**Background**

Machine builders buy grippers ready made and bolt them into their own handling and assembly machines. We supply these builders and need a compact two-jaw angular pneumatic gripper for small parts. Builders make their own fingers and keep spare jaws, so parts must interchange without fitting.

**Goals**

- At 6 bar, each jaw presses with at least 50 N at its outer finger screw, anywhere in its swing.
- Payload 0.6 kg at 6 bar, rated at rest at the outer finger screw, with friction 0.1 and safety factor 2.
- Each jaw opens at least 15° from parallel and closes at least 1° past it.
- Full opening or closing takes at most 0.05 s.
- The controller can tell "open", "holding a part" and "closed on nothing" apart.
- A fitter can change seals and jaws with hand tools, and set or replace sensors with the gripper on its plate.

**Constraints**

- Air: normally 6 bar, at most 8 bar, through 4 mm tube and M5 ports. The machine provides the valve, throttles and any pressure holding.
- Signals: 24 V, PNP, on M8 three-pin plugs.
- Surroundings: indoors, 5 to 60 °C.
- Mounting: a flat plate without recesses. It has four M5 threads on a 40 mm circle, 27.5° to each side of a centre line, and two 3 mm dowels on that line and circle. Screws go in from the jaw side.
- Fingers: two M4 screws per jaw, 10 mm apart. Each finger has a 6.5 mm H7 seat, 3 mm deep, round each screw to locate it.
- Size: at most 70 mm from the plate, and inside a 60 mm circle with the jaws parallel, apart from air fittings and leads.
- Mass: at most 300 g with fittings, sensors and plugs.
- Volume: 800 a year.
- Maker: a CNC machining shop, with no budget for casting or moulding tools.

# The design

**How much pull fits inside the screw circle**

The payload sets the force. Holding 0.6 kg with friction 0.1 and a factor of 2 takes 0.6 × 9.81 × 2 / (2 × 0.1) = 59 N a jaw. That is more than the 50 N asked for separately.

The plate fixes much of the body. M5 heads of 8.5 mm on a 40 mm circle reach out to 48.5 mm, so I make the body 50 mm round. Inward, the 5.5 mm holes begin 17.25 mm from the axis, and the cylinder must fit between them.

I compare bores with an 8 mm rod, a 14.5 mm inner arm on each jaw, the outer finger screw 24 mm from the pivot and 80% efficiency. The jaws close on the rod side of the piston. A 20 mm bore pulls 158 N at 6 bar, which leaves 38 N a jaw: too weak. A longer arm would have to pass the 17.5 mm between pivot and axis. A 32 mm bore leaves 1.25 mm to the screw holes, with no room for an end cap's seat. A 25 mm bore has 441 mm² on the rod side and pulls 264 N. Half of that on 14.5 mm at 80% is 1.53 N m, or 64 N at the finger screw. I take it.

That leaves too little for a return spring to eat, so the cylinder is double acting.

**From one piston to two jaws**

Arm length trades force against angle. A 10 mm arm would give only 44 N. One of 13 mm would miss the payload by 3% with the jaws parallel and by 8% fully open. With 14.5 mm, the piston goes 4.05 mm forward of parallel for 16.2° and 0.45 mm back for 1.8° past it, a stroke of 4.5 mm.

A wedge between the arms pushes only one way and needs a spring. Links work both ways, but add two links and four pins inside a 10 mm slot. I choose a spool: the rod ends in a 15 mm head with two cross slots, 5 mm wide, and each jaw's arm ends in a 4.9 mm round nose that lies in one. The price is play. 0.1 mm at the nose is 0.1 × 24 / 14.5 = 0.17 mm at the finger screw, until air takes it up. The noses have flat tips 0.3 mm from the web between the slots, which keeps the rod from turning while its piston screw is tightened. The web is only 2 mm thick, to make room for the arms. If one jaw takes the whole closing pull at 8 bar, 353 N up to 3.6 mm off the axis, the web sees about 150 MPa, which is low for the hardened rod.

Both jaws are the same piece, one turned half round. They are milled from 16MnCr5, case hardened at pivot and nose, and ground to 9.95 mm. With the slot held to 10 ± 0.02 mm, any jaw fits any body with 0.025 to 0.075 mm of play. The worst load is one jaw taking the whole opening push at 8 bar, 393 N. The arm bends hardest where it is about 3.35 mm thick, 5.1 mm from the nose: 393 × 5.1 / 18.6 = 108 MPa, which is low for this steel.

Each jaw turns on a fixed 5 mm pin of hardened 100Cr6, borne in both cheeks. The pin rests on a step in the lower cheek and a set screw enters its groove. A 3 mm hole below lets a drift push it out.

**Body and cylinder**

I make cylinder and clevis in one piece, because a joint between them would add screws, and its own error to the alignment of piston and jaws. It holds about 43 cm³: near 340 g in steel, over the limit on its own, but about 115 g in 6061-T6. At 800 a year without casting tools it is turned from bar, milled and drilled from four sides, and hard anodised. The bore is honed afterwards as the running face. The clevis is 26.5 mm across its flats, which leaves the M5 heads 0.24 mm.

The rear cap is held by a circlip, which needs no screws round the bore. At 8 bar the air presses it back with 425 N. Its boss carries an M3 thread to draw it by and ends 0.3 mm inside the mounting face, so the plate stays flat.

If one jaw takes the whole opening push, 393 N acts up to 3.6 mm off the axis: 1.4 N m. Near the open end the piston's acetal guide ring and the rod's bronze bush are only 10.4 mm apart, so each carries 135 N. That is 2.3 MPa on the ring and 5.0 MPa on the bush. The rod is 420 stainless, hardened and ground. The piston is 7075-T6, because its M4 screw at 1.5 N m presses the small seat on the rod with about 160 MPa, and more if the thread is slippery.

The piston stops on the cap when closed and on the front wall when open. A polyurethane bumper meets that wall 0.3 mm earlier. The noses therefore have to stop only the jaws and fingers, not the piston.

**Air and switches on one side**

Both ports and both switch slots lie on one side. The airways are 1 mm. A 2 mm hole at the rear would run into the cap's seal groove. At 150 mm/s the larger side of the piston moves 74 cm³/s, about 94 m/s in the hole, so I want the stroke timed.

A ring magnet in the piston works two bought magnetic switches. One comes on just past parallel, the other at about 12° open, and both are off while a part is held between those angles; one held wider reads as "open". Builders must therefore make fingers that meet the part well below 12°. Each slot has a window without lips at the end its switch doesn't use, so a switch drops in from the side with the gripper mounted. The leads leave sideways, clear of the plate, and end in M8 plugs. A 4 mm hole in the upper cheek, crossed by a thread, is a seat for an optional inductive sensor and stays empty.

**Putting it together, and back apart**

The bush is pressed in from the front and the rod seal snaps into its groove from the rear. The rod goes in from the front, then the jaws from the sides, the pins and their set screws. From the rear come bumper, piston, piston screw, cap and circlip. Last are the finger sleeves, fittings and switches.

Resealing runs the other way. The rod seal's groove is half open to the bore, so the seal is hooked out with the bush in place. It does mean taking out jaws and rod.

**Check against the brief**

- Grip, 50 N: to be tested. It works out at 64 N parallel, and 61 N fully open, where the lever is 13.9 mm. That assumes 80% efficiency; below 65% it would miss.
- Payload, 0.6 kg: to be tested with the grip. 264 / 2 × 0.8 × 14.5 / 24 = 63.9 N parallel, and 61.4 N on the 13.9 mm lever fully open, against 58.9 N. Below 77% efficiency it would miss. Longer fingers carry less: about 0.3 kg at 45 mm from the pivot.
- Swing: to be worked out. It is 16.2° open and 1.8° past parallel as drawn, but 16.0° and 1.6° with the noses' play taken off. Against 15° and 1° that leaves 0.25 and 0.15 mm of piston travel. The length tolerances from the stops to the pivots must be added up and held within that before release.
- Time, 0.05 s: to be tested. 4.5 mm at 150 mm/s is 0.03 s.
- Three states: to be tested. The "closed on nothing" switch has only about 0.2 mm of piston travel to spare each way, so it must be set with the part in the fingers.
- Size: met. At most 62.4 mm long during the swing, against 70 mm, and 50.3 mm across the sleeves, against 60 mm.
- Mass: an estimated 257 g against 300 g, to be weighed.
- Plate, finger, air and signal interfaces: met. Four 5.5 mm holes, 27.5° off the centre line, and two 3 mm dowel holes lie on the 40 mm circle. The M4 threads are 10 mm apart, and their 6.5 mm sleeves stand 2.5 mm into the 3 mm seats. The ports are M5 with fittings for 4 mm tube, and the 24 V PNP switches have M8 three-pin plugs.
- Service: met with hand tools; jaws interchange. Seals and jaws take hex keys, a drift, circlip pliers, an M3 screw and a hook. Switches are set and replaced from the side, on the plate.
- 8 bar and 60 °C: to be tested at the bush. Only its press fit holds it against 23 N from the seal and the rod's friction; I estimate 135 N of grip at the loosest fit when hot.

Two weak spots remain. Without air the jaws go slack, so the machine must hold pressure in an emergency stop. The jaw slot is open, and dirt can reach pins and noses.

design.py (build123d, millimetres) builds the pieces and their assembly, and ends with product, the parts list, where each made piece names the folder of its shop programs. Its other words: bodies: what moves as one, the first standing still; joins: how the copies of a body hold; joints: a tree, each at 0 in the pose drawn; flexible: thin and springy; stops: copies that meet at the end of a range; loops: pins that close a linkage; cables: drawn only; order: each copy with the way it comes from, and how far; show: about six seconds of the product at work; stands: false if it is held, hung or bolted down; mounted: what a wall, door or bench holds; along: threaded on before the wire is fixed; yearly: how many are made in a year; spec: the ratings, loads, sizes and flows of such a product; drives: what moves each axis; tools: tool points with their payload; tolerances: datums, sizes and fits that matter, by piece.

FILE: design.py
"""Two-jaw angular pneumatic gripper: a double-acting piston swings both jaws through a spool on its rod.

The body and all round pieces have z along the cylinder, toward the jaw tips.
The body's x runs across the jaws and its y along the pivot pins.
"""
import math

from build123d import *


EDGE = 0.3  # broken edges and small lead-ins
CHAMFER = 0.5
RUNNING_PLAY = 0.03  # off the diameter of pins and rod
DRILL_POINT = 140
TAP_DRILL = {2.5: 2.05, 3: 2.5, 4: 3.3, 5: 4.2}
PITCH = {2.5: 0.45, 3: 0.5, 4: 0.7, 5: 0.8}

# Body, heights from its rear face
BODY_D = 50
BODY_L = 40
SHOULDER_Z = 24
FLATS = 26.5
SLOT_W = 10  # within 0.02 after anodising
SLOT_Z = 26
SCALLOP_D = 15.5
PIVOT_X = 17.5
PIVOT_Z = 32
PIVOT_D = 5  # H7
PIN_L = 25  # the pin stands on a step in the lower cheek, flush with the upper flat
PIVOT_DRILL_D, PIVOT_REAM_L = 4.8, PIN_L - 0.5  # the reamer stops short of the step
DRIFT_D = 3  # a drift pushes the pin out through here
LOCK_Y = 10  # the three threads in the front of the upper cheek
LOCK_THREAD = 2.5  # M2.5
LOCK_THREAD_L = 7
LOCK_SCREW_L = 6  # set with threadlocker
PROBE_D = 4
MOUNT_D = 5.5  # ISO 273 clearance for M5, tightened to 3 N m
MOUNT_CIRCLE = 40
MOUNT_ANGLE = 27.5  # to each side of y
DOWEL_D, DOWEL_DEPTH = 3, 5  # H7 for ISO 8734 dowels in the rear face

# Cylinder
BORE_D = 25  # H7, honed to Ra 0.4 after anodising
STROKE = 4.5
WALL_Z = 20  # inside of the front wall
CAP_SEAT_D, CAP_BORE_D = 28, 26  # for the flange and the O-ring of the cap; the piston's O-ring passes both untouched
CAP_LEAD_L, CAP_LEAD_W = 0.7, 0.35  # lead-in for the cap's O-ring
BORE_LEAD_L = 1.2  # lead-in for the piston's rings
CLIP_GROOVE_D, CLIP_GROOVE_W, CLIP_Z = 29.4, 1.3, 2.1  # DIN 472 for a 28 bore
BUSH_D, BUSH_PRESS = 10, 0.04  # one hole through the wall; seat H7, bush js7
BUSH_FLANGE_D, BUSH_FLANGE_T = 13, 0.8  # lies on the floor of the slot
BUSH_BORE, BUSH_EDGE = 8.03, 0.15  # closes by 0.03 as the bush is pressed in
ROD_SEAL_D, ROD_SEAL_H, ROD_SEAL_ROOM = 11, 2, 2.2
SEAL_LIP_L = 0.8  # half-open groove: the seal snaps in and is hooked out over this lip, with the bush in place
BUSH_Z = WALL_Z + SEAL_LIP_L + ROD_SEAL_ROOM
BUSH_L = SLOT_Z - BUSH_Z

# Air ports and switch slots, on the far side
PORT_THREAD, PORT_THREAD_L, PORT_DRILL_L = 5, 5.5, 8  # M5 x 0.8 port, ISO 16030
PORT_Z = (7.5, 19.4)  # opening, closing; no O-ring rubs over either airway
PORT_FACE_D, PORT_FACE_X = 10, -24.3
AIRWAY_D = 1
TRACK_D, TRACK_L, TRACK_MOUTH, MOUTH_L = 4.2, 26.5, 3, 27  # C-slot for 4 mm round switches
TRACK_X, TRACK_Y = -15.5, 9
CHANNEL_W, CHANNEL_L, CHANNEL_X = 5, 27.5, -18  # lays the slot open to eye and hand
WINDOW_L = 15  # without lips, so that a switch drops in from the side of the mounted gripper

# Jaw, from its pivot
JAW_W = 10
JAW_T = SLOT_W - 0.05  # ground within 0.005, so that any jaw fits any body
JAW_L = 30
JAW_EDGE = 0.25
THROAT_R = 6.5  # from the inner face into the arm
ARM = 14.5  # pivot to the centre of the nose
NOSE_D, NOSE_TIP = 4.9, 1.7  # left as hardened, with 0.1 of play in the spool
WAIST_R = 8  # clears the rear flange of the spool when open
FINGER_THREAD = 4  # M4
FINGER_Z, FINGER_PITCH = 19, 10  # midway between the two threads
CROSS_HOLE_D = 5
SEAT_D, SEAT_DEPTH, SEAT_EDGE = 6.5, 2, 0.15  # H7, as in the fingers
SLEEVE_D = SEAT_D - 0.02  # f7; a weak retaining compound keeps the sleeve in the jaw, and pliers draw it
SLEEVE_BORE, SLEEVE_EDGE = 4.2, 0.4
SLEEVE_PROUD = 2.5
PIN_EDGE = 0.6
PIN_Y = (FLATS - PIN_L) / 2
PIN_GROOVE_W = 3  # one at each end, so that the pin goes in either way up
PIN_GROOVE_Z = LOCK_Y - PIN_Y
PIN_GROOVE_D = 2 * (BODY_L - LOCK_SCREW_L - PIVOT_Z)

# Piston, heights from its rear face
PISTON_D, LAND_W = 24.6, 0.8  # the guide ring keeps the lands clear of the bore
STOP_D, RIM_D, STOP_H = 16, 22, 0.3  # the boss lands on the cap, the rim on the wall; both let the air in round them
GUIDE_GROOVE_D, GUIDE_GROOVE_W = 22, 2.5  # at the rear, 10 to 15 from the bush
GUIDE_T, GUIDE_W, GUIDE_GAP = 1.47, 2.4, 1.5  # 0.06 of play in the bore
RING_ID, RING_CORD = 21, 2
RING_GROOVE_D, RING_GROOVE_W = 21.5, 2.4  # squeezes the stretched ring by 11%
MAGNET_D, MAGNET_BORE, MAGNET_T = 19, 15, 2  # glued into its pocket
POCKET_D, STEP_Z = 19.1, 5.7  # takes magnet and bumper; the step of the rod bears on its floor
SOCKET_D, SOCKET_Z, SOCKET_EDGE = 6, 3.5, 0.15  # takes the spigot of the rod
SCREW_D, SCREW_L, SCREW_HOLE_D = 4, 10, 4.3  # M4 at 1.5 N m, set with threadlocker
SCREW_ROOM_D, SCREW_ROOM_L = 9, 2.2
BUMPER_D, BUMPER_BORE, BUMPER_T = 13.5, 7.8, 2.5  # stretched onto the rod before the piston goes on
GUIDE_GROOVE_Z = STOP_H + LAND_W
RING_GROOVE_Z = GUIDE_GROOVE_Z + GUIDE_GROOVE_W + LAND_W
PISTON_L = RING_GROOVE_Z + RING_GROOVE_W + LAND_W + STOP_H

# Cap, heights from the face that lies on the circlip
CAP_PLAY = 0.1  # off both diameters
CAP_FLANGE_T, CAP_END_PLAY = 1, 0.15  # the play lets the circlip snap in
CAP_RING_ID, CAP_RING_CORD = 23, 1.5
CAP_GROOVE_D, CAP_GROOVE_W, CAP_GROOVE_Z = 23.6, 2, 1.5  # squeezes the stretched ring by 19%
CAP_POCKET_DEPTH = 1.3  # for the head of the piston screw
CAP_BOSS_D, CAP_BOSS_H = 8, 3  # a grip, which ends short of the mounting face
PULLER_THREAD, PULLER_THREAD_L, PULLER_DRILL_L = 3, 4, 5  # blind M3, to draw the cap
CLIP_T, CLIP_WIDTH, CLIP_LUG, CLIP_GAP, CLIP_HOLE_D = 1.2, 2.9, 4.8, 5.4, 2  # DIN 472 28 x 1.2
CAP_Z = CLIP_Z + CLIP_T  # air and piston both press the cap back onto the circlip
CAP_SEAT_Z = CAP_Z + CAP_FLANGE_T + CAP_END_PLAY
CLOSED_Z = WALL_Z - STROKE - PISTON_L  # the piston's rear face on the cap
CAP_L = CLOSED_Z - CAP_Z
BORE_Z = CLOSED_Z + GUIDE_GROOVE_Z  # the lead-in ends here

# Travel from parallel jaws
BACK = 0.45
FORWARD = STROKE - BACK
PISTON_Z = CLOSED_Z + BACK
CLOSED_ANGLE, OPEN_ANGLE = (math.degrees(math.asin(travel / ARM)) for travel in (-BACK, FORWARD))

# Rod, heights from its step
HEAD_D = 15
HEAD_RECESS = 1.5  # behind the front of the clevis
ROD_D = 8
SPOOL_W, SPOOL_ROOT, FLANGE_T = 5, 0.5, 2  # a cross slot for each nose
WEB_T = 2  # between the slots; the flat tips of the noses hold it against the torque of the piston screw
WEB_D = 14  # a shallow groove with sloping sides bevels the mouths of the slots
SPIGOT_L = 2
ROD_THREAD_L, ROD_DRILL_L, ROD_THREAD_EDGE = 9, 11, 0.2
RELIEF_D, RELIEF_W = 7.4, 0.9  # run-out for the grinding wheel
ROD_LEAD_L = 0.6  # lead-in for the rod seal
ROD_Z = PISTON_Z + STEP_Z
SPOOL_Z = PIVOT_Z - SPOOL_W / 2 - ROD_Z
FLANGE_Z = SPOOL_Z - FLANGE_T
ROD_L = BODY_L - HEAD_RECESS - ROD_Z

# Bought pieces
BONDED_D, BONDED_WEB_D, BONDED_BORE, BONDED_T, BONDED_LIP = 7, 5.6, 4.5, 1, 0.15  # M4
FITTING_D, FITTING_H, FITTING_THREAD_L, FITTING_KEY = 8, 13, 4, 2.5  # M5 stud end, ISO 16030
TUBE_D, TUBE_DEPTH, COLLAR_D, COLLAR_L = 4, 12, 6, 2
SWITCH_D, SWITCH_L, SWITCH_RIB_W, SWITCH_RIB_H = 4.1, 10, 2.8, 2.6
SWITCH_SENSE_Z, SWITCH_SCREW_Z, SWITCH_SCREW_L = 8, 5, 4  # from the rear end
SWITCH_REACH = 4.9  # the magnet's field in the slot peaks at 6.3 mT, and passes the switching point of 2.8 mT this far to each side
DROP_ROOM = 0.5  # from the mounting face, as a switch drops into the rear window
OPEN_EARLY = 1  # travel that is left when "open" comes on
BOOT_D, BOOT_H, BOOT_Z = 2.7, 6, 1.8  # strain relief that takes the lead out through the mouth of the slot, clear of the mounting face
LEAD_D, LEAD_BEND_R = 2.2, 8
PLUG_D, PLUG_L, PLUG_THREAD, PLUG_THREAD_L, PLUG_CUP_D, PLUG_PIN_CIRCLE = 9, 28, 8, 6.5, 5.6, 3.4  # M8, IEC 61076-2-104

# Ratings
BAR, MOST_BAR = 6, 8
PULL_AREA = math.pi / 4 * (BORE_D**2 - ROD_D**2)
EFFICIENCY = 0.8
JAW_TORQUE = PULL_AREA * BAR / 10 / 2 * ARM * EFFICIENCY  # N mm, closing; 64 N a jaw at its outer sleeve, 128 N in all
MOST_GRIP = PULL_AREA * MOST_BAR / 10 / 2 * ARM / (FINGER_Z + FINGER_PITCH / 2)  # N a jaw, without friction
PAYLOAD = 0.6  # kg, as makers rate it: at rest, at the outer sleeve, friction 0.1, safety 2; it falls as the fingers get longer

MOUNT_HOLES = [(sx * MOUNT_CIRCLE / 2 * math.sin(math.radians(MOUNT_ANGLE)), sy * MOUNT_CIRCLE / 2 * math.cos(math.radians(MOUNT_ANGLE)))
               for sx, sy in ((1, 1), (-1, 1), (-1, -1), (1, -1))]
DOWEL_HOLES = [(0, side * MOUNT_CIRCLE / 2) for side in (1, -1)]
LOCK_HOLES = [(x, LOCK_Y) for x in (-PIVOT_X, 0, PIVOT_X)]
TRACKS = [(TRACK_X, side * TRACK_Y) for side in (-1, 1)]
WINDOW_Z = [CHANNEL_L - WINDOW_L / 2, (WINDOW_L - CHANNEL_W) / 2]  # centres; each at the end of its slot that the switch doesn't use
FINGER_HOLES = [FINGER_Z + side * FINGER_PITCH / 2 for side in (-1, 1)]

UP = (Align.CENTER, Align.CENTER, Align.MIN)
DOWN = (Align.CENTER, Align.CENTER, Align.MAX)


def rim(piece, diameter, z):
    """The edges round the z axis of that diameter, at that height."""
    circles = piece.edges().filter_by(GeomType.CIRCLE)
    return circles.filter_by(lambda e: abs(e.radius - diameter / 2) < 1e-3 and (e.arc_center - Vector(0, 0, z)).length < 1e-3)


def point_length(diameter):
    """The cone that a drill leaves at the end of its hole."""
    return diameter / 2 / math.tan(math.radians(DRILL_POINT / 2))


def crossing(a, reach_a, b, reach_b):
    """The point at those distances from a and from b, to the left of the line from a to b."""
    span = (b - a).length
    along = (span**2 + reach_a**2 - reach_b**2) / (2 * span)
    way = (b - a) / span
    return a + way * along + Vector(-way.Y, way.X) * math.sqrt(reach_a**2 - along**2)


def jaw_outline():
    """The jaw's corners, clockwise from the outer corner of the tip, each with the radius that leads to it: 0 straight, negative hollow."""
    half, nose_r = JAW_W / 2, NOSE_D / 2
    pivot, nose = Vector(0, 0), Vector(-ARM, 0)
    waist = crossing(pivot, half + WAIST_R, nose, nose_r + WAIST_R)
    throat = Vector(-half - THROAT_R, math.sqrt((nose_r + THROAT_R) ** 2 - (ARM - half - THROAT_R) ** 2))
    tip_half = math.sqrt(nose_r**2 - NOSE_TIP**2)
    return [
        (Vector(half, JAW_L), 0),
        (Vector(half, 0), 0),
        (waist.normalized() * half, half),
        (nose + (waist - nose).normalized() * nose_r, -WAIST_R),
        (nose + Vector(-NOSE_TIP, -tip_half), nose_r),
        (nose + Vector(-NOSE_TIP, tip_half), 0),
        (nose + (throat - nose).normalized() * nose_r, nose_r),
        (Vector(-half, throat.Y), -THROAT_R),
        (Vector(-half, JAW_L), 0),
    ]


def make_body():
    with BuildPart() as body:
        Cylinder(BODY_D / 2, BODY_L, align=UP)
        chamfer(rim(body, BODY_D, 0), EDGE)

        # Clevis: two flats, the slot for the jaws and the scallops for the head
        with BuildSketch(Plane.XY.offset(SHOULDER_Z)):
            Circle(BODY_D)
            Rectangle(2 * BODY_D, FLATS, mode=Mode.SUBTRACT)
        extrude(amount=BODY_L - SHOULDER_Z, mode=Mode.SUBTRACT)
        with Locations((0, 0, SLOT_Z)):
            Box(2 * BODY_D, SLOT_W, BODY_L - SLOT_Z, align=UP, mode=Mode.SUBTRACT)
        chamfer(body.faces().group_by(Axis.Z)[-1].edges(), CHAMFER)
        with Locations((0, 0, SLOT_Z)):
            Cylinder(SCALLOP_D / 2, BODY_L - SLOT_Z, align=UP, mode=Mode.SUBTRACT)

        # Cylinder, bored from the rear in steps
        for diameter, depth in ((CAP_SEAT_D, CAP_SEAT_Z), (CAP_BORE_D, BORE_Z - BORE_LEAD_L), (BORE_D, WALL_Z), (BUSH_D, SLOT_Z)):
            Cylinder(diameter / 2, depth, align=UP, mode=Mode.SUBTRACT)
        chamfer(rim(body, CAP_SEAT_D, 0) + rim(body, BUSH_D, WALL_Z) + rim(body, BUSH_D, SLOT_Z), EDGE)
        with Locations((0, 0, CAP_SEAT_Z)):
            Cone(CAP_BORE_D / 2 + CAP_LEAD_W, CAP_BORE_D / 2, CAP_LEAD_L, align=UP, mode=Mode.SUBTRACT)
        with Locations((0, 0, BORE_Z)):
            Cone(CAP_BORE_D / 2, BORE_D / 2, BORE_LEAD_L, align=DOWN, mode=Mode.SUBTRACT)
        with Locations((0, 0, CLIP_Z)):
            Cylinder(CLIP_GROOVE_D / 2, CLIP_GROOVE_W, align=UP, mode=Mode.SUBTRACT)
        with Locations((0, 0, BUSH_Z)):
            Cylinder(ROD_SEAL_D / 2, ROD_SEAL_ROOM, align=DOWN, mode=Mode.SUBTRACT)

        # Stepped pivot holes through both cheeks, and the sensor seat in the upper one
        with Locations(*[Plane((x, FLATS / 2, PIVOT_Z), z_dir=(0, 1, 0)) for x in (-PIVOT_X, PIVOT_X)]):
            CounterSinkHole(PIVOT_D / 2, PIVOT_D / 2 + CHAMFER, PIVOT_REAM_L, 90)
            CounterBoreHole(DRIFT_D / 2, PIVOT_DRILL_D / 2, PIN_L, FLATS)
        with Locations(Plane((0, FLATS / 2, PIVOT_Z), z_dir=(0, 1, 0))):
            Hole(PROBE_D / 2, FLATS / 2)
        with BuildSketch(Plane.XY.offset(BODY_L)):
            with Locations(*LOCK_HOLES):
                Circle(LOCK_THREAD / 2)
        extrude(amount=PIVOT_Z - BODY_L, mode=Mode.SUBTRACT)

        # Mounting holes
        with BuildSketch():
            with Locations(*MOUNT_HOLES):
                Circle(MOUNT_D / 2)
        extrude(amount=SHOULDER_Z, mode=Mode.SUBTRACT)
        with Locations(*[Plane((x, y, 0), z_dir=(0, 0, -1)) for x, y in DOWEL_HOLES]):
            CounterSinkHole(DOWEL_D / 2, DOWEL_D / 2 + EDGE, DOWEL_DEPTH, 90)

        # Switch slots, each in a channel and with a window
        with Locations(*[Plane((x, y, TRACK_L), x_dir=(-1, 0, 0), z_dir=(0, 0, 1)) for x, y in TRACKS]):
            Cylinder(TRACK_D / 2, TRACK_L, align=DOWN, mode=Mode.SUBTRACT)
            Cone(TRACK_D / 2, 0, point_length(TRACK_D), align=UP, mode=Mode.SUBTRACT)
        for floor, length, width in ((TRACK_X, MOUTH_L, TRACK_MOUTH), (CHANNEL_X, CHANNEL_L, CHANNEL_W)):
            with BuildSketch(Plane.YZ.offset(floor)):
                with Locations(*[(y, 0) for _, y in TRACKS]):
                    SlotOverall(2 * length, width, rotation=90)
            extrude(amount=-BODY_D / 2, mode=Mode.SUBTRACT)
        with BuildSketch(Plane.YZ.offset(TRACK_X)):
            with Locations(*[(y, z) for (_, y), z in zip(TRACKS, WINDOW_Z)]):
                SlotOverall(WINDOW_L, CHANNEL_W, rotation=90)
        extrude(amount=-BODY_D / 2, mode=Mode.SUBTRACT)

        # Air ports
        with Locations(*[Plane((PORT_FACE_X, 0, z), z_dir=(-1, 0, 0)) for z in PORT_Z]):
            Cylinder(PORT_FACE_D / 2, PORT_FACE_D, align=UP, mode=Mode.SUBTRACT)
            CounterSinkHole(PORT_THREAD / 2, PORT_THREAD / 2 + EDGE, PORT_THREAD_L, 90)
            Hole(TAP_DRILL[PORT_THREAD] / 2, PORT_DRILL_L)
            Hole(AIRWAY_D / 2, -PORT_FACE_X - BUSH_D)
    return body.part


def make_jaw():
    """A bell crank about its pivot: x outward, z toward the tip."""
    corners = jaw_outline()
    with BuildPart() as jaw:
        with BuildSketch(Plane.XZ):
            with BuildLine():
                for (start, _), (end, radius) in zip(corners, corners[1:] + corners[:1]):
                    if radius:
                        RadiusArc(start, end, radius)
                    else:
                        Line(start, end)
            make_face()
        extrude(amount=JAW_T / 2, both=True)
        chamfer(jaw.faces().filter_by(Axis.Y).edges().filter_by(lambda e: e.center().Z < JAW_L - JAW_EDGE), JAW_EDGE)

        # Pivot bore and cross hole
        with BuildSketch(Plane.XZ):
            Circle(PIVOT_D / 2)
            with Locations((0, FINGER_Z)):
                Circle(CROSS_HOLE_D / 2)
        extrude(amount=JAW_T, both=True, mode=Mode.SUBTRACT)
        chamfer(jaw.edges(Select.LAST).filter_by(GeomType.CIRCLE), JAW_EDGE)

        # Finger threads with the seats of the sleeves
        with Locations(*[Plane((JAW_W / 2, 0, z), z_dir=(1, 0, 0)) for z in FINGER_HOLES]):
            CounterBoreHole(FINGER_THREAD / 2, SEAT_D / 2, SEAT_DEPTH, JAW_W)
        chamfer(jaw.faces().sort_by(Axis.X)[-1].edges().filter_by(GeomType.CIRCLE), SEAT_EDGE)
    return jaw.part


def make_pivot_pin():
    with BuildPart() as pin:
        Cylinder((PIVOT_D - RUNNING_PLAY) / 2, PIN_L)
        chamfer(pin.edges().filter_by(GeomType.CIRCLE), PIN_EDGE)
        with BuildSketch(*[Plane.XY.offset(side * PIN_GROOVE_Z) for side in (-1, 1)]):  # grooves for the set screw
            Circle(PIVOT_D)
            Circle(PIN_GROOVE_D / 2, mode=Mode.SUBTRACT)
        extrude(amount=PIN_GROOVE_W / 2, both=True, mode=Mode.SUBTRACT)
    return pin.part


def make_centring_sleeve():
    with BuildPart() as sleeve:
        Cylinder(SLEEVE_D / 2, SEAT_DEPTH + SLEEVE_PROUD, align=UP)
        chamfer(sleeve.edges().filter_by(GeomType.CIRCLE), SLEEVE_EDGE)
        Hole(SLEEVE_BORE / 2)
    return sleeve.part


def make_rod():
    """Stem and spool in one: the slots of the spool push both noses forward to open, and pull them back to close."""
    stem_r = (ROD_D - RUNNING_PLAY) / 2
    spigot_d = SOCKET_D - RUNNING_PLAY
    near, far, slope = SPOOL_Z - EDGE, SPOOL_Z + SPOOL_W + EDGE, (HEAD_D - WEB_D) / 2
    with BuildPart() as rod:
        with BuildSketch(Plane.XZ):
            Polygon((0, -SPIGOT_L), (spigot_d / 2, -SPIGOT_L), (spigot_d / 2, 0), (stem_r - EDGE, 0), (stem_r, ROD_LEAD_L),
                    (stem_r, FLANGE_Z - RELIEF_W), (RELIEF_D / 2, FLANGE_Z - RELIEF_W), (RELIEF_D / 2, FLANGE_Z),
                    (HEAD_D / 2, FLANGE_Z), (HEAD_D / 2, near), (WEB_D / 2, near + slope), (WEB_D / 2, far - slope), (HEAD_D / 2, far),
                    (HEAD_D / 2, ROD_L), (0, ROD_L), align=None)
        revolve(axis=Axis.Z)
        chamfer(rim(rod, HEAD_D, FLANGE_Z) + rim(rod, HEAD_D, ROD_L) + rim(rod, spigot_d, -SPIGOT_L), EDGE)
        with BuildSketch(Plane.XZ):  # slots of the noses
            with Locations(*[(side * (WEB_T + HEAD_D) / 2, SPOOL_Z + SPOOL_W / 2) for side in (-1, 1)]):
                RectangleRounded(HEAD_D, SPOOL_W, SPOOL_ROOT)
        extrude(amount=HEAD_D, both=True, mode=Mode.SUBTRACT)
        with Locations((0, 0, -SPIGOT_L)):  # thread of the piston screw
            Cylinder(SCREW_D / 2, ROD_THREAD_L, align=UP, mode=Mode.SUBTRACT)
            Cylinder(TAP_DRILL[SCREW_D] / 2, ROD_DRILL_L, align=UP, mode=Mode.SUBTRACT)
        chamfer(rim(rod, SCREW_D, -SPIGOT_L), ROD_THREAD_EDGE)
        with Locations((0, 0, ROD_DRILL_L - SPIGOT_L)):
            Cone(TAP_DRILL[SCREW_D] / 2, 0, point_length(TAP_DRILL[SCREW_D]), align=UP, mode=Mode.SUBTRACT)
    return rod.part


def make_rod_bush():
    """Pressed in from the front up to its flange, and driven out from the rear. It covers the seal's whole track on the rod."""
    outside, length = BUSH_D + BUSH_PRESS, BUSH_L + BUSH_FLANGE_T
    with BuildPart() as bush:
        Cylinder(outside / 2, BUSH_L, align=UP)
        with Locations((0, 0, BUSH_L)):
            Cylinder(BUSH_FLANGE_D / 2, BUSH_FLANGE_T, align=UP)
        Hole(BUSH_BORE / 2)
        chamfer(rim(bush, outside, 0) + rim(bush, BUSH_BORE, 0), BUSH_EDGE)
        chamfer(rim(bush, BUSH_BORE, length), EDGE)
    return bush.part


def make_piston():
    with BuildPart() as piston:
        Cylinder(STOP_D / 2, STOP_H, align=UP)
        with Locations((0, 0, STOP_H)):
            Cylinder(PISTON_D / 2, PISTON_L - 2 * STOP_H, align=UP)
        with Locations((0, 0, PISTON_L)):
            Cylinder(RIM_D / 2, STOP_H, align=DOWN)
        for diameter, width, z in ((GUIDE_GROOVE_D, GUIDE_GROOVE_W, GUIDE_GROOVE_Z), (RING_GROOVE_D, RING_GROOVE_W, RING_GROOVE_Z)):
            with BuildSketch(Plane.XY.offset(z)):
                Circle(BORE_D / 2)
                Circle(diameter / 2, mode=Mode.SUBTRACT)
            extrude(amount=width, mode=Mode.SUBTRACT)
        for diameter, z in ((POCKET_D, STEP_Z), (SOCKET_D, SOCKET_Z), (SCREW_HOLE_D, 0)):
            with Locations((0, 0, z)):
                Cylinder(diameter / 2, PISTON_L, align=UP, mode=Mode.SUBTRACT)
        Cylinder(SCREW_ROOM_D / 2, SCREW_ROOM_L, align=UP, mode=Mode.SUBTRACT)
        chamfer(rim(piston, PISTON_D, STOP_H) + rim(piston, PISTON_D, PISTON_L - STOP_H) + rim(piston, POCKET_D, PISTON_L), EDGE)
        chamfer(rim(piston, SOCKET_D, STEP_Z), SOCKET_EDGE)
    return piston.part


def make_cap():
    spigot_d, flange_d = CAP_BORE_D - CAP_PLAY, CAP_SEAT_D - CAP_PLAY
    with BuildPart() as cap:
        Cylinder(flange_d / 2, CAP_FLANGE_T, align=UP)
        Cylinder(spigot_d / 2, CAP_L, align=UP)
        Cylinder(CAP_BOSS_D / 2, CAP_BOSS_H, align=DOWN)
        chamfer(rim(cap, flange_d, CAP_FLANGE_T) + rim(cap, CAP_BOSS_D, -CAP_BOSS_H), EDGE)
        chamfer(rim(cap, spigot_d, CAP_L), CHAMFER)  # leaves the opening airway free
        with BuildSketch(Plane.XY.offset(CAP_GROOVE_Z)):
            Circle(CAP_BORE_D / 2)
            Circle(CAP_GROOVE_D / 2, mode=Mode.SUBTRACT)
        extrude(amount=CAP_GROOVE_W, mode=Mode.SUBTRACT)
        with Locations((0, 0, CAP_L)):
            Hole(SCREW_ROOM_D / 2, CAP_POCKET_DEPTH)
        with Locations(Plane((0, 0, -CAP_BOSS_H), z_dir=(0, 0, -1))):
            CounterSinkHole(PULLER_THREAD / 2, PULLER_THREAD / 2 + EDGE, PULLER_THREAD_L, 90)
            Hole(TAP_DRILL[PULLER_THREAD] / 2, PULLER_DRILL_L)
    return cap.part


def flat_ring(outside, bore, thickness):
    with BuildPart() as ring:
        Cylinder(outside / 2, thickness, align=UP)
        Hole(bore / 2)
    return ring.part


def o_ring(bore, cord):
    with BuildPart() as ring:
        Torus((bore + cord) / 2, cord / 2)
    return ring.part


def make_magnet():
    """South pole toward the jaws."""
    return flat_ring(MAGNET_D, MAGNET_BORE, MAGNET_T)


def make_bumper():
    return flat_ring(BUMPER_D, BUMPER_BORE, BUMPER_T)


def make_guide_ring():
    """Split, to spring over the land and to let the air through to the O-ring."""
    with BuildPart() as ring:
        with BuildSketch():
            Circle(GUIDE_GROOVE_D / 2 + GUIDE_T)
            Circle(GUIDE_GROOVE_D / 2, mode=Mode.SUBTRACT)
            Rectangle(GUIDE_GAP, BORE_D, align=(Align.CENTER, Align.MIN), mode=Mode.SUBTRACT)
        extrude(amount=GUIDE_W / 2, both=True)
    return ring.part


def make_piston_seal():
    return o_ring(RING_ID, RING_CORD)


def make_cap_seal():
    return o_ring(CAP_RING_ID, CAP_RING_CORD)


def make_rod_seal():
    """U-cup, lips at z = 0, drawn a little into rod and wall."""
    inner, outer, spread, lip = ROD_D / 2, ROD_SEAL_D / 2, 0.15, 0.45
    with BuildPart() as seal:
        with BuildSketch(Plane.XZ):
            Polygon((inner, 0), (inner + lip, 0), ((inner + outer) / 2, ROD_SEAL_H / 2), (outer - lip, 0), (outer, 0), (outer + spread, lip),
                    (outer, ROD_SEAL_H / 2), (outer, ROD_SEAL_H), (inner, ROD_SEAL_H), (inner, ROD_SEAL_H / 2), (inner - spread, lip), align=None)
        revolve(axis=Axis.Z)
    return seal.part


def make_bonded_seal_ring():
    return flat_ring(BONDED_D, BONDED_WEB_D, BONDED_T)


def make_bonded_seal_lip():
    with BuildPart() as lip:
        with BuildSketch(Plane.XZ):
            Polygon((BONDED_BORE / 2, -BONDED_LIP), (BONDED_WEB_D / 2, 0), (BONDED_WEB_D / 2, BONDED_T), (BONDED_BORE / 2, BONDED_T + BONDED_LIP), align=None)
        revolve(axis=Axis.Z)
    return lip.part


def make_circlip():
    outer = CLIP_GROOVE_D / 2
    reach, across = outer - CLIP_LUG + CLIP_HOLE_D, CLIP_GAP / 2 + CLIP_HOLE_D
    turn = math.asin(across / reach)
    with BuildPart() as clip:
        with BuildSketch() as flat:
            Circle(outer + CLIP_WIDTH)
            with Locations((0, -0.2 * CLIP_WIDTH)):  # the ring thins toward its lugs
                Circle(outer - 0.8 * CLIP_WIDTH, mode=Mode.SUBTRACT)
            with Locations(Rot(Z=math.degrees(turn)) * Pos(-CLIP_GAP / 4, -outer)):
                Rectangle(2 * CLIP_HOLE_D + CLIP_GAP / 2, 2 * CLIP_LUG)
            mirror(about=Plane.YZ)
            Circle(outer, mode=Mode.INTERSECT)
            Rectangle(CLIP_GAP, 2 * outer, align=(Align.CENTER, Align.MAX), mode=Mode.SUBTRACT)
            fillet(flat.vertices(), 0.2 * CLIP_WIDTH)
            with Locations(*[(side * across, -reach * math.cos(turn)) for side in (-1, 1)]):
                Circle(CLIP_HOLE_D / 2, mode=Mode.SUBTRACT)
        extrude(amount=CLIP_T)
    return clip.part


def grub_screw(length):
    """ISO 4026 M2.5."""
    key, socket = 1.3, 2
    with BuildPart() as screw:
        Cylinder(LOCK_THREAD / 2, length, align=DOWN)
        chamfer(rim(screw, LOCK_THREAD, -length), EDGE)
        with BuildSketch():
            RegularPolygon(key / 2, 6, major_radius=False)
        extrude(amount=-socket, mode=Mode.SUBTRACT)
    return screw.part


def make_set_screw():
    return grub_screw(LOCK_SCREW_L)


def make_switch_screw():
    return grub_screw(SWITCH_SCREW_L)


def make_piston_screw():
    """ISO 7380 M4."""
    head_d, head_h, crown_d, skirt, key, socket = 7.6, 2.2, 3.2, 0.35, 2.5, 1.5
    with BuildPart() as screw:
        with BuildSketch(Plane.XZ):
            with BuildLine():
                Polyline((crown_d / 2, head_h), (0, head_h), (0, -SCREW_L), (SCREW_D / 2, -SCREW_L), (SCREW_D / 2, 0), (head_d / 2, 0), (head_d / 2, skirt))
                RadiusArc((crown_d / 2, head_h), (head_d / 2, skirt), head_d / 2)
            make_face()
        revolve(axis=Axis.Z)
        chamfer(rim(screw, SCREW_D, -SCREW_L), CHAMFER)
        with BuildSketch(Plane.XY.offset(head_h)):
            RegularPolygon(key / 2, 6, major_radius=False)
        extrude(amount=-socket, mode=Mode.SUBTRACT)
    return screw.part


def make_air_fitting():
    """Round push-in fitting with its release collar, tightened by the hexagon in its airway."""
    with BuildPart() as fitting:
        Cylinder(FITTING_D / 2, FITTING_H, align=UP)
        Cylinder(PORT_THREAD / 2, FITTING_THREAD_L, align=DOWN)
        chamfer(rim(fitting, FITTING_D, FITTING_H) + rim(fitting, PORT_THREAD, -FITTING_THREAD_L), CHAMFER)
        with BuildSketch():
            RegularPolygon(FITTING_KEY / 2, 6, major_radius=False)
        extrude(amount=FITTING_H, both=True, mode=Mode.SUBTRACT)
        with Locations((0, 0, FITTING_H + COLLAR_L)):
            Cylinder(COLLAR_D / 2, COLLAR_L, align=DOWN)
            Cylinder(FITTING_D / 2, COLLAR_L / 2, align=DOWN)
            Hole(TUBE_D / 2, TUBE_DEPTH)
    return fitting.part


def make_magnetic_switch():
    """Rear end at z = 0; rib and boot lie in the mouth of the slot."""
    with BuildPart() as switch:
        with BuildSketch():
            Circle(SWITCH_D / 2)
            Rectangle(SWITCH_RIB_H, SWITCH_RIB_W, align=(Align.MAX, Align.CENTER))
        extrude(amount=SWITCH_L)
        chamfer(switch.faces().filter_by(Axis.Z).edges(), EDGE)
        with Locations(Plane((0, 0, BOOT_Z), z_dir=(-1, 0, 0))):
            Cylinder(BOOT_D / 2, BOOT_H, align=UP)
        with Locations(Plane((0, 0, SWITCH_SCREW_Z), z_dir=(-1, 0, 0))):
            Hole(LOCK_THREAD / 2)
    return switch.part


def make_switch_plug():
    """Moulded plug with a knurled ring, keyed by its pins; the lead enters at z = 0."""
    boot_d, boot_l, ring_l, pin_d, flute = 5, 7, 4.5, 1, 0.7
    ring_z = PLUG_L - PLUG_THREAD_L - ring_l
    with BuildPart() as plug:
        Cone(boot_d / 2, PLUG_D / 2, boot_l, align=UP)
        with Locations((0, 0, boot_l)):
            Cylinder(PLUG_D / 2, ring_z - boot_l, align=UP)
        with BuildSketch(Plane.XY.offset(ring_z)):
            Circle(PLUG_D / 2)
            with PolarLocations(PLUG_D / 2, 16):
                Rectangle(flute, flute, mode=Mode.SUBTRACT)
        extrude(amount=ring_l)
        with Locations((0, 0, PLUG_L)):
            Cylinder(PLUG_THREAD / 2, PLUG_THREAD_L, align=DOWN)
        chamfer(rim(plug, PLUG_THREAD, PLUG_L), CHAMFER)
        with BuildSketch(Plane.XY.offset(PLUG_L)):
            Circle(PLUG_CUP_D / 2)
            with PolarLocations(PLUG_PIN_CIRCLE / 2, 3, angular_range=270):
                Circle(pin_d / 2, mode=Mode.SUBTRACT)
        extrude(amount=-PLUG_THREAD_L, mode=Mode.SUBTRACT)
    return plug.part


LYING = Plane((SHOULDER_Z, 0, BODY_D / 2), x_dir=(0, -1, 0), z_dir=(-1, 0, 0)).location
JAW_PLACES = [LYING * Rot(Z=turn) * Pos(PIVOT_X, 0, PIVOT_Z) for turn in (0, 180)]
PORT_PLACES = [LYING * Pos(PORT_FACE_X, 0, z) * Rot(Y=-90) for z in PORT_Z]
# Each switch works on the edge of the magnet's field, behind and ahead of the stroke, and can be set 1.5 either way
MAGNET_Z = CLOSED_Z + STEP_Z + MAGNET_T / 2
SWITCH_Z = [MAGNET_Z + BACK / 2 - SWITCH_REACH - SWITCH_SENSE_Z, MAGNET_Z + STROKE - OPEN_EARLY + SWITCH_REACH - SWITCH_SENSE_Z]
SWITCH_PLACES = [LYING * Pos(x, y, z) for (x, y), z in zip(TRACKS, SWITCH_Z)]
SWITCH_SCREW_X = math.sqrt((TRACK_D / 2) ** 2 - (LOCK_THREAD / 2 - EDGE) ** 2) - SWITCH_SCREW_L  # its tip on the floor of the slot
PLUG_SPOTS = [(47, 33, PLUG_D / 2), (56, 44, PLUG_D / 2)]


def level(z):
    """A place on the cylinder's axis."""
    return LYING * Pos(0, 0, z)


def spot(x, y, z, place=LYING):
    """A point of the body, or of the piece at that place, in the product's frame."""
    return list((place * Pos(x, y, z)).position)


if __name__ == "__main__":
    jaw, pin, sleeve = make_jaw(), make_pivot_pin(), make_centring_sleeve()
    lock_screw, switch_screw = make_set_screw(), make_switch_screw()
    fitting, switch, plug = make_air_fitting(), make_magnetic_switch(), make_switch_plug()
    bonded_seal = level(PISTON_Z + SCREW_ROOM_L - BONDED_T)
    assembly = Compound(children=[
        LYING * make_body(),  # Body-1
        *[place * jaw for place in JAW_PLACES],  # Jaw
        *[place * Pos(JAW_W / 2 - SEAT_DEPTH, 0, z) * Rot(Y=90) * sleeve for place in JAW_PLACES for z in FINGER_HOLES],  # Centring sleeve
        *[LYING * Pos(x, PIN_Y, PIVOT_Z) * Rot(X=-90) * pin for x in (PIVOT_X, -PIVOT_X)],  # Pivot pin
        *[LYING * Pos(x, LOCK_Y, BODY_L) * lock_screw for x in (PIVOT_X, -PIVOT_X)],  # Set screw
        level(ROD_Z) * make_rod(),  # Rod-1
        level(BUSH_Z) * make_rod_bush(),  # Rod bush-1
        level(BUSH_Z - ROD_SEAL_H) * make_rod_seal(),  # Rod seal-1
        level(ROD_Z) * make_bumper(),  # Bumper-1
        level(PISTON_Z + STEP_Z) * make_magnet(),  # Magnet-1
        level(PISTON_Z) * make_piston(),  # Piston-1
        level(PISTON_Z + GUIDE_GROOVE_Z + GUIDE_GROOVE_W / 2) * make_guide_ring(),  # Guide ring-1
        level(PISTON_Z + RING_GROOVE_Z + RING_GROOVE_W / 2) * make_piston_seal(),  # Piston seal-1
        bonded_seal * make_bonded_seal_ring(),  # Bonded seal ring-1
        bonded_seal * make_bonded_seal_lip(),  # Bonded seal lip-1
        bonded_seal * Rot(X=180) * make_piston_screw(),  # Piston screw-1
        level(CAP_Z) * make_cap(),  # Cap-1
        level(CAP_Z + CAP_GROOVE_Z + CAP_GROOVE_W / 2) * make_cap_seal(),  # Cap seal-1
        level(CLIP_Z) * make_circlip(),  # Circlip-1
        *[place * fitting for place in PORT_PLACES],  # Air fitting
        *[place * switch for place in SWITCH_PLACES],  # Magnetic switch
        *[place * Pos(SWITCH_SCREW_X, 0, SWITCH_SCREW_Z) * Rot(Y=-90) * switch_screw for place in SWITCH_PLACES],  # Switch screw
        *[Pos(*at) * Rot(Y=90) * plug for at in PLUG_SPOTS],  # Switch plug
    ])

FRONT, REAR, NEAR, FAR, ABOVE, BELOW = [-1, 0, 0], [1, 0, 0], [0, -1, 0], [0, 1, 0], [0, 0, 1], [0, 0, -1]
DARK_STEEL = "#5e5b5e blackened steel"
BONDED_NAME = "bonded seal M4, 4.5 x 7 x 1, nitrile"

product = {
    "name": "Two-jaw angular pneumatic gripper",
    "yearly": 800,
    "pieces": {
        "Body": {"folder": "body", "material": "aluminium 6061-T6", "finish": "#4a4f42 anodised aluminium"},
        "Jaw": {"folder": "jaw", "material": "case-hardening steel 16MnCr5", "finish": DARK_STEEL},
        "Centring sleeve": {"folder": "centring_sleeve", "material": "steel C45", "finish": DARK_STEEL},
        "Pivot pin": {"folder": "pivot_pin", "material": "bearing steel 100Cr6", "finish": "steel"},
        "Rod": {"folder": "rod", "material": "stainless steel 420", "finish": DARK_STEEL},
        "Rod bush": {"folder": "rod_bush", "material": "phosphor bronze", "finish": "bronze"},
        "Piston": {"folder": "piston", "material": "aluminium 7075-T6", "finish": "anodised aluminium"},
        "Cap": {"folder": "cap", "material": "aluminium 6061-T6", "finish": "anodised aluminium"},
        "Set screw": {"bought": "ISO4026 M2.5x6", "finish": "stainless steel"},
        "Piston screw": {"bought": "ISO7380 M4x10"},
        "Piston seal": {"bought": "ORING 21x2", "material": "rubber NBR"},
        "Cap seal": {"bought": "ORING 23x1.5", "material": "rubber NBR"},
        "Guide ring": {"bought": "piston guide ring 22 x 25 x 2.4, split, acetal", "material": "acetal (POM)", "finish": "white plastic", "grams": 0.36, "flexible": True},
        "Rod seal": {"bought": "pneumatic rod seal 8 x 11 x 2, nitrile u-cup, 10 bar", "material": "rubber NBR", "finish": "black rubber", "grams": 0.1},
        "Bumper": {"bought": "polyurethane bumper washer 7.8 x 13.5 x 2.5, 70 Shore A", "material": "TPU", "finish": "#d9a441 plastic", "grams": 0.28},
        "Magnet": {"bought": "ring magnet 19 x 15 x 2, magnetised along, neodymium N35", "material": "neodymium", "finish": "nickel", "grams": 1.6},
        "Bonded seal ring": {"bought": BONDED_NAME, "material": "zinc steel", "finish": "zinc steel", "grams": 0.11},
        "Bonded seal lip": {"bought": BONDED_NAME, "material": "rubber NBR", "finish": "black rubber", "grams": 0.01},
        "Circlip": {"bought": "bore circlip DIN 472 28 x 1.2, groove 29.4 x 1.3", "material": "spring steel",
                    "finish": "blackened spring steel", "grams": 1.8, "flexible": True},
        "Air fitting": {"bought": "push-in pneumatic fitting M5, 4 mm tube, round with inner hexagon and sealing ring, 10 bar",
                        "material": "brass", "finish": "nickel", "grams": 3.5,
                        "threads": [{"male": True, "d": PORT_THREAD, "pitch": PITCH[PORT_THREAD], "from": [0, 0, 0], "to": [0, 0, -FITTING_THREAD_L]}]},
        # Each switch is sold with its clamp screw, lead and plug, whose ring and pins are brass; they are listed apart
        "Magnetic switch": {"bought": "magnetic cylinder sensor for a 4 mm C-slot, side lead, 2.8 mT, PNP, 3-wire, 24 V 100 mA", "material": "PA12", "finish": "black plastic", "grams": 0.5,
                            "threads": [{"male": False, "d": LOCK_THREAD, "pitch": PITCH[LOCK_THREAD],
                                         "from": [-SWITCH_RIB_H, 0, SWITCH_SCREW_Z], "to": [SWITCH_D / 2, 0, SWITCH_SCREW_Z]}]},
        "Switch screw": {"bought": "ISO4026 M2.5x4", "finish": "stainless steel"},
        "Switch plug": {"bought": "moulded cable plug M8 A, 3 pins, straight, 60 V, 3 A", "material": "PA6", "finish": "black plastic", "grams": 4},
    },
    "bodies": {
        "housing": ["Body-1"],
        "piston": ["Piston-1", "Piston seal-1", "Guide ring-1", "Magnet-1", "Bumper-1", "Rod-1", "Piston screw-1", "Bonded seal ring-1", "Bonded seal lip-1"],
        "near jaw": ["Jaw-1", "Centring sleeve-1", "Centring sleeve-2"],
        "far jaw": ["Jaw-2", "Centring sleeve-3", "Centring sleeve-4"],
    },
    "joins": [["Rod bush-1", "Body-1", "press"], ["Magnet-1", "Piston-1", "glue"],
              *[[f"Centring sleeve-{n + 1}", f"Jaw-{n // 2 + 1}", "glue"] for n in range(4)]],
    # The press fit alone holds the bush against the air on the rod seal
    "tolerances": {"Rod bush": {"features": [{"at": [(BUSH_D + BUSH_PRESS) / 2, 0, BUSH_L / 2], "size": "js7"}]}},
    "joints": [
        {"name": "piston", "type": "slide", "on": "housing", "moves": "piston", "at": spot(0, 0, WALL_Z), "axis": FRONT, "range": [-BACK, FORWARD]},
        {"name": "near jaw", "type": "hinge", "on": "housing", "moves": "near jaw", "at": spot(PIVOT_X, 0, PIVOT_Z), "axis": ABOVE, "range": [CLOSED_ANGLE, OPEN_ANGLE]},
        {"name": "far jaw", "type": "hinge", "on": "housing", "moves": "far jaw", "at": spot(-PIVOT_X, 0, PIVOT_Z), "axis": BELOW, "range": [CLOSED_ANGLE, OPEN_ANGLE]},
    ],
    "loops": [{"between": ["piston", name], "type": "slot", "at": spot(-ARM, 0, 0, place), "axis": ABOVE, "along": FAR}
              for name, place in zip(("near jaw", "far jaw"), JAW_PLACES)],
    "stops": [
        {"joint": "piston", "at": -BACK, "between": ["Piston-1", "Cap-1"]},
        # The bumper meets the wall 0.3 sooner, and gives that much under about 70 N
        {"joint": "piston", "at": FORWARD, "between": ["Piston-1", "Body-1"]},
    ],
    "drives": [{"joint": "piston", "by": ["Body-1", "Piston-1"], "rated": round(PULL_AREA * BAR / 10), "peak": round(PULL_AREA * MOST_BAR / 10), "speed": 150}],
    "tools": [{"on": "Body-1", "at": spot(0, 0, PIVOT_Z + FINGER_HOLES[1]), "payload_kg": PAYLOAD}],
    # Air: 2 to 8 bar from the machine's 5/2 valve, 4 mm tube. Fitting 1 opens, fitting 2 closes.
    # Without air the jaws go slack: the machine needs a double check valve to keep the grip at an emergency stop.
    # 24 V DC from the machine's input card, 0.11 A for each switch at most; pin 1 plus, pin 3 minus, pin 4 signal.
    # Switch 1 (lead 1, plug 1) is on from 1 degree past parallel: closed on nothing. Switch 2 (lead 2, plug 2) is on from 12 degrees: open.
    # Both stay off while a part is held. The leads are 3 x 0.09 mm2 each.
    "cables": [{"d": LEAD_D, "finish": "black rubber",
                "through": [["housing", spot(-BOOT_H, 0, BOOT_Z, place), FAR],
                            ["housing", spot(-BOOT_H - LEAD_BEND_R, 0, BOOT_Z - LEAD_BEND_R, place), REAR], ["housing", list(end), REAR]]}
               for place, end in zip(SWITCH_PLACES, PLUG_SPOTS)],
    # Bore, stem and all seals get silicone-free seal grease; pins, noses and cheeks get a heavy-duty grease.
    "order": [
        {"put": ["Body-1"]},
        {"put": ["Rod bush-1"], "from": FRONT, "travel": 25},
        {"put": ["Rod seal-1"], "from": REAR, "travel": 30},
        {"put": ["Rod-1"], "from": FRONT, "travel": 35},
        {"put": ["Jaw-1"], "from": NEAR, "travel": 30},
        {"put": ["Jaw-2"], "from": FAR, "travel": 30},
        {"put": ["Pivot pin-1", "Pivot pin-2"], "from": ABOVE, "travel": 35},
        {"put": ["Set screw-1", "Set screw-2"], "from": FRONT, "travel": 10},
        {"put": ["Bumper-1"], "from": REAR, "travel": 25},
        {"group": "piston", "steps": [
            {"put": ["Piston-1"]},
            {"put": ["Magnet-1"], "from": FRONT, "travel": 10},
            {"put": ["Piston seal-1"], "from": FRONT, "travel": 10},
            {"put": ["Guide ring-1"], "from": REAR, "travel": 10},
        ]},
        {"put": ["@piston"], "from": REAR, "travel": 25},
        {"put": ["Bonded seal ring-1", "Bonded seal lip-1"], "from": REAR, "travel": 20},
        {"put": ["Piston screw-1"], "from": REAR, "travel": 25},
        {"group": "cap", "steps": [{"put": ["Cap-1"]}, {"put": ["Cap seal-1"], "from": FRONT, "travel": 10}]},
        {"put": ["@cap"], "from": REAR, "travel": 15},
        {"put": ["Circlip-1"], "from": REAR, "travel": 10},
        {"put": ["Centring sleeve-1", "Centring sleeve-2"], "from": NEAR, "travel": 10},
        {"put": ["Centring sleeve-3", "Centring sleeve-4"], "from": FAR, "travel": 10},
        {"put": ["Air fitting-1", "Air fitting-2"], "from": FAR, "travel": 10},
        *[{"put": [f"Magnetic switch-{n}"], "path": [[z + SWITCH_L / 2 - window - DROP_ROOM, 0, 0], [0, 15, 0]]}
          for n, z, window in zip((1, 2), SWITCH_Z, WINDOW_Z)],
        {"put": ["Switch screw-1", "Switch screw-2"], "from": FAR, "travel": 15},
        {"put": ["Switch plug-1", "Switch plug-2"], "from": ABOVE, "travel": 10},
    ],
    "show": [
        {"move": {"piston": FORWARD}, "seconds": 1.5},
        {"move": {"piston": -BACK}, "seconds": 1.5},
        {"move": {"piston": FORWARD}, "seconds": 1},
        {"move": {"piston": -BACK}, "seconds": 1},
        {"move": {"piston": 0}, "seconds": 1},
    ],
    "stands": False,
    "mounted": ["Body-1"],
    "spec": {
        "grams": 240 + 17,
        "volts": 24,
        "mates": [["Body-1", f"PCD {MOUNT_CIRCLE}"], ["Body-1", f"M{PORT_THREAD}"], ["Jaw-1", f"M{FINGER_THREAD}"]],
        "work": [{"drive": "piston", "by": "fluid", "out": name, "travel": 18, "newtons": round(JAW_TORQUE), "rated": round(PULL_AREA * BAR / 10)}
                 for name in ("near jaw", "far jaw")],
        "loads": [{"in": "Body-1", "bar": MOST_BAR},
                  *[{"on": name, "newtons": round(MOST_GRIP), "way": way, "at": spot(-JAW_W / 2, 0, FINGER_HOLES[1], place)}
                    for name, way, place in zip(("Jaw-1", "Jaw-2"), (NEAR, FAR), JAW_PLACES)]],
        "flows": [{"of": "air", "bar": MOST_BAR, "in": spot(0, 0, FITTING_H, place), "out": spot(AIRWAY_D / 2 - BORE_D / 2, 0, z), "bore": AIRWAY_D}
                  for place, z in zip(PORT_PLACES, (PISTON_Z, PORT_Z[1]))],
    },
}
